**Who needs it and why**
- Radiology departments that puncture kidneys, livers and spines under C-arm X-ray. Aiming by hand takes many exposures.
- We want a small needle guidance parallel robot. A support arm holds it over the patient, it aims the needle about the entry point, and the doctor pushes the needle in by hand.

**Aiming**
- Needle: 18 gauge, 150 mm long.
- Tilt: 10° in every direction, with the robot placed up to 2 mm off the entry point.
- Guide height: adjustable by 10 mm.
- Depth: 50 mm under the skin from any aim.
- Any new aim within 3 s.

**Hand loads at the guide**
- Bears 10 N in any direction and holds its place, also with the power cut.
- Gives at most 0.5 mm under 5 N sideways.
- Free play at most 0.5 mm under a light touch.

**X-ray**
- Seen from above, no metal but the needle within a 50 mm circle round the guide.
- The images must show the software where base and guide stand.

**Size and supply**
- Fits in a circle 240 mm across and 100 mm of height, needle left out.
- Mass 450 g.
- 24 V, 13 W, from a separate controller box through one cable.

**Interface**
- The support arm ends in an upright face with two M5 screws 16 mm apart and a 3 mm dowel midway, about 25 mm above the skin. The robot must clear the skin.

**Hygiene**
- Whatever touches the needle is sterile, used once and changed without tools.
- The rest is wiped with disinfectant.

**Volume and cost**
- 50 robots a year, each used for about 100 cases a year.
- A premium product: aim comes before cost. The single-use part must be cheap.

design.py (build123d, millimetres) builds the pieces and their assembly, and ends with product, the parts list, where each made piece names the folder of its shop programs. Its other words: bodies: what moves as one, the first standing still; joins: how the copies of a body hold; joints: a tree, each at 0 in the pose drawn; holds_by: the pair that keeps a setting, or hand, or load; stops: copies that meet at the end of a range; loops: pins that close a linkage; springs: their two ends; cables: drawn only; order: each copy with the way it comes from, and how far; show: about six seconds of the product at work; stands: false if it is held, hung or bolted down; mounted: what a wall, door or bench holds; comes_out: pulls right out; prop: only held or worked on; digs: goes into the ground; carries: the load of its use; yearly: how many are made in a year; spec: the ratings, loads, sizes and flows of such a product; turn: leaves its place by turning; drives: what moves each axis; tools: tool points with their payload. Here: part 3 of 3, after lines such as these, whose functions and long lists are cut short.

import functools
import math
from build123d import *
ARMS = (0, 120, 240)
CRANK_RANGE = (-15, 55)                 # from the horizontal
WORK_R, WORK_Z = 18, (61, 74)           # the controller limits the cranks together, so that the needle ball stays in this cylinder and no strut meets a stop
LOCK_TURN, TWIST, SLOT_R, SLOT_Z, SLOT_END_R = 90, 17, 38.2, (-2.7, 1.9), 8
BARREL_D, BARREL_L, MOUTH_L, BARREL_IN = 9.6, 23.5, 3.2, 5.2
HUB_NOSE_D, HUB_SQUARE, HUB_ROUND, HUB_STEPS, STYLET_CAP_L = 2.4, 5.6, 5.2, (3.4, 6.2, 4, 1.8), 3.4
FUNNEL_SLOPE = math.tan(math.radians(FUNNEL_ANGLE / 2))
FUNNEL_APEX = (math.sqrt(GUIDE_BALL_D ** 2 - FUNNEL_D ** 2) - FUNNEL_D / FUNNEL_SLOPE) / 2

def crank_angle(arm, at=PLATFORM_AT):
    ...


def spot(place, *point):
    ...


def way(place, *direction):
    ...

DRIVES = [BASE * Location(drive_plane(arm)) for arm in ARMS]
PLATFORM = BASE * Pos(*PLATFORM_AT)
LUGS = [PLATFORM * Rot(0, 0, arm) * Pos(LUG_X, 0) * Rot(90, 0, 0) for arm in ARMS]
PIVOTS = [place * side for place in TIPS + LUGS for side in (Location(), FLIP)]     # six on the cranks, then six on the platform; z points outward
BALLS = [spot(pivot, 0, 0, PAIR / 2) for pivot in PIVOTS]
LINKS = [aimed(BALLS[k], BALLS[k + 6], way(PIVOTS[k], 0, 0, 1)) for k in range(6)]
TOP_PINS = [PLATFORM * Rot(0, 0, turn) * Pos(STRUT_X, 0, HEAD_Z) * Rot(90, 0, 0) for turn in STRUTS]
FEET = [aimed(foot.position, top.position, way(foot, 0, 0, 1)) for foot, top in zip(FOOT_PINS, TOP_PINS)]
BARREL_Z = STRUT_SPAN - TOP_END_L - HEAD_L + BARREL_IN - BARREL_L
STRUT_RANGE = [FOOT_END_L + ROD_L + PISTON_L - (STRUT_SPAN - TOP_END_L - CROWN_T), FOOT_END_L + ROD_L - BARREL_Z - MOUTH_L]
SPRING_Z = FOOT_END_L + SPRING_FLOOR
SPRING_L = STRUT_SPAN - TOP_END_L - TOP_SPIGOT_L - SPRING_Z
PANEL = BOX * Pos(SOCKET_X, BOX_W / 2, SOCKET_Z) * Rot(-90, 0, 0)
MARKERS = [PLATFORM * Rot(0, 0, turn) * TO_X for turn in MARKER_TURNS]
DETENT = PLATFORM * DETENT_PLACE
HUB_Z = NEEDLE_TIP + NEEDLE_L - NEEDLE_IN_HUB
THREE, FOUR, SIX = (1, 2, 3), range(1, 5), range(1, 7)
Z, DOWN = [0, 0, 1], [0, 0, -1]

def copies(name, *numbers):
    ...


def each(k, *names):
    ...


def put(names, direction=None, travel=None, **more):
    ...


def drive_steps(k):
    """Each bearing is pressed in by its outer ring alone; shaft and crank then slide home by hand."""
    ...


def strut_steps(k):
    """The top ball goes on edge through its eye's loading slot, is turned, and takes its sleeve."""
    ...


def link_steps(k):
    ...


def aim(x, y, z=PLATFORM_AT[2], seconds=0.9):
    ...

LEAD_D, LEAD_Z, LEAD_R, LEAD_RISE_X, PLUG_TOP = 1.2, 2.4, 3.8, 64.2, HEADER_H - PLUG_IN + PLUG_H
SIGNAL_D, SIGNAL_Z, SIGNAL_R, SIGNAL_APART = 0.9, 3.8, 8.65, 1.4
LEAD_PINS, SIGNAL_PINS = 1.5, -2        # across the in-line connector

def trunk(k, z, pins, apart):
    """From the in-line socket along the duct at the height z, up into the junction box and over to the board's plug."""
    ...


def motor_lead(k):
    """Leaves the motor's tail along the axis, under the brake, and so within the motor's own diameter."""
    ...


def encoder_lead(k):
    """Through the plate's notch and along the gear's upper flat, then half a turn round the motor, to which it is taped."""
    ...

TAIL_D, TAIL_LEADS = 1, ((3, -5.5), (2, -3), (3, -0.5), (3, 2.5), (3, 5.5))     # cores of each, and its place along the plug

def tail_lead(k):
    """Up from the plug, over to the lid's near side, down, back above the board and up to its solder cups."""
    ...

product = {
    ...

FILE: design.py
    "joints": [
        *[{"name": f"crank {k}", "type": "hinge", "on": "base", "moves": f"crank {k}", "at": list(drive.position), "axis": list(way(drive, *Z)),
           "range": [round(limit - crank_angle(arm), 1) for limit in CRANK_RANGE]} for k, arm, drive in zip(THREE, ARMS, DRIVES)],
        # A link's eye turns freely about its screw and swings 25 degrees or more sideways; tilt and lean each take a share of both
        *[{"name": f"lower ball {k}", "type": "ball", "on": f"crank {(k + 1) // 2}", "moves": f"link {k}", "at": list(BALLS[k - 1]), "axis": list(way(LINKS[k - 1], *Z)),
           "range": {"tilt": [-50, 50], "lean": [-50, 50], "turn": [-10, 10]}} for k in SIX],
        {"name": "upper ball 1", "type": "ball", "on": "link 1", "moves": "platform", "at": list(BALLS[6]), "axis": list(way(LINKS[0], *Z)),
         "range": {"tilt": [-50, 50], "lean": [-50, 50], "turn": [-25, 25]}},
        *[{"name": f"strut foot {k}", "type": "ball", "on": "base", "moves": f"strut rod {k}", "at": list(foot.position), "axis": list(way(foot, *Z)),
           "range": {"tilt": [-22, 22], "lean": [-22, 22], "turn": [-10, 10]}} for k, foot in zip(THREE, FEET)],
        *[{"name": f"strut slide {k}", "type": "slide", "on": f"strut rod {k}", "moves": f"strut barrel {k}", "at": list(spot(foot, 0, 0, BARREL_Z + MOUTH_L)),
           "axis": list(way(foot, *Z)), "range": STRUT_RANGE} for k, foot in zip(THREE, FEET)],
        {"name": "needle ball", "type": "ball", "on": "platform", "moves": "needle ball", "at": list(PLATFORM.position), "axis": Z,
         "range": {"tilt": [-25, 25], "lean": [-25, 25], "turn": [-180, 180]}, "holds_by": "load"},
        {"name": "insertion", "type": "slide", "on": "needle ball", "moves": "needle", "at": list(PLATFORM.position), "axis": Z,
         "range": [FUNNEL_APEX + HUB_NOSE_D / 2 / FUNNEL_SLOPE - HUB_Z, 90], "comes_out": True, "holds_by": "hand"},
    ],
    # The piston meets the strut's head while its spring is still 15.5 long, 4.7 short of solid.
    "stops": [{"joint": f"strut slide {k}", "at": end, "between": each(k, "Strut plunger", name)} for k in THREE for end, name in zip(STRUT_RANGE, ("Strut head", "Strut barrel"))],
    "loops": [
        *[{"between": [f"link {k}", "platform"], "at": list(BALLS[k + 5]), "type": "ball", "axis": list(way(PIVOTS[k + 5], *Z))} for k in SIX if k > 1],
        *[{"between": [f"strut barrel {k}", "platform"], "at": list(pin.position), "type": "ball", "axis": list(way(pin, *Z))} for k, pin in zip(THREE, TOP_PINS)],
    ],
    "springs": [{"copy": f"Strut spring-{k}", "from": [f"strut rod {k}", list(spot(foot, 0, 0, SPRING_Z))], "to": [f"strut barrel {k}", list(spot(foot, 0, 0, SPRING_Z + SPRING_L))]}
                for k, foot in zip(THREE, FEET)],
    "drives": [{"joint": f"crank {k}", "by": each(k, "Gearmotor", "Gearmotor shaft"), "rated": 0.5, "peak": 0.65, "speed": 30, "brake": True} for k in THREE],
    "tools": [{"on": "Needle ball-1", "at": list(PLATFORM.position), "payload_kg": 1}],     # the 10 N of the surgeon's hand; holder and needle weigh 9 g
    # Rails, from the controller's box through the panel socket: 24 V on each of three motor pairs, from a servo amplifier that limits it to 0.13 A, the
    # crank's 0.65 N m; 24 V, 0.13 A from the brake output for the three brakes; 5 V, 60 mA for the encoders. The box has the fuses and the isolated medical supply.
    # Motor k and brake k: four-core lead k (M+, M-, B+, B-). Encoder k: three-core lead k (5 V, 0 V, angle). Both go through motor plug k and lead socket k
    # to drive plug k, then over the board and the tail's 14 cores to the socket.
    # The encoders read the crank shafts themselves and are absolute, so the robot never homes.
    # No fan or switch is in the robot. The stop button and the watchdog on the box cut the amplifiers and the brake output; each brake then holds
    # its crank both ways with 0.8 N m, through a gear with no backlash, as it does during insertion and with the plug pulled.
    "cables": [
        *[{"d": LEAD_D, "cores": 4, "finish": "black rubber", "through": motor_lead(k)} for k in range(len(ARMS))],
        *[{"d": SIGNAL_D, "cores": 3, "finish": "grey plastic", "through": encoder_lead(k)} for k in range(len(ARMS))],
        *[{"d": LEAD_D, "cores": 4, "finish": "black rubber", "through": trunk(k, LEAD_Z, LEAD_PINS, 0)} for k in range(len(ARMS))],
        *[{"d": SIGNAL_D, "cores": 3, "finish": "grey plastic", "through": trunk(k, SIGNAL_Z, SIGNAL_PINS, SIGNAL_APART)} for k in range(len(ARMS))],
        *[{"d": TAIL_D, "cores": cores, "finish": "grey plastic", "through": tail_lead(k)} for k, (cores, _) in enumerate(TAIL_LEADS)],
    ],
    "order": [
        put(["Base-1"]), put(copies("Base marker", *THREE), Z, 5), put(["Front marker cover-1", "Rear marker cover-1"], Z, 5), put(copies("Motor block", *THREE), Z, 6),
        *[step for k in THREE for step in drive_steps(k)],
        *[step for k in THREE for step in strut_steps(k)],
        {"group": "board", "steps": [put(["Junction board-1"]), *[put(each(k, "Drive header", "Drive plug"), Z, 8) for k in THREE], put(["Tail header-1", "Tail plug-1"], Z, 8)]},
        put(["@board"], Z, 15), put(copies("Board screw", 1, 2), Z, 10),
        {"group": "lid", "steps": [put(["Junction lid-1"]), {"put": ["Panel socket-1"], "path": [list(way(PANEL, 0, 0, -8)), [0, 0, -16]]}, put(["Socket nut-1"], way(PANEL, *Z), 8)]},
        put(["@lid"], Z, 20), put(copies("Lid screw", *FOUR), DOWN, 18),
        put(["Base marker-4"], DOWN, 5), put(["Bottom cover-1"], DOWN, 5), put(copies("Hatch plug", *THREE), DOWN, 5),
        {"group": "platform", "steps": [put(["Platform-1"]), put(copies("Stop pin", *THREE), DOWN, 8), put(["Detent body-1", "Detent ball-1"], way(DETENT, *Z), 8),
                                        *[put(each(k, name), way(MARKERS[k - 1], *Z), 10) for k in FOUR for name in ("Platform marker", "Marker plug")],
                                        *[put([f"Pivot bush-{k + 3}"], way(LUGS[k - 1], *Z), 10) for k in THREE]]},
        put(["@platform"], Z, 15), *[put(each(k, "Top pin"), way(pin, *DOWN), 18) for k, pin in zip(THREE, TOP_PINS)],
        *[step for k in SIX for step in link_steps(k)],
        {"group": "holder", "steps": [put(["Holder spider-1"]), put(["Needle ball-1"], Z, 20), put(["Ball retainer-1"], Z, 10)]},
        put(["@holder"], Z, 25, turn={"at": list(PLATFORM.position), "axis": Z, "angle": -TWIST}),
        put(["Needle-1", "Needle hub-1", "Stylet-1"], Z, 90),
    ],
    "show": [aim(0, 0, WORK_Z[1], 0.6), aim(13, 0), aim(0, 13), aim(-WORK_R, 0, seconds=1.2), aim(0, -13), aim(6, 4), {"move": {"insertion": -30}, "seconds": 1}],
    "carries": [{"on": ["Needle ball-1"], "newtons": 10}, {"on": ["Holder spider-1"], "newtons": 10, "way": [0, 1, 0]}],
    "stands": False, "mounted": ["Junction lid-1"], "digs": ["Needle-1", "Stylet-1"],
    "spec": {"grams": 450, "volts": 24, "watts": 13},
}
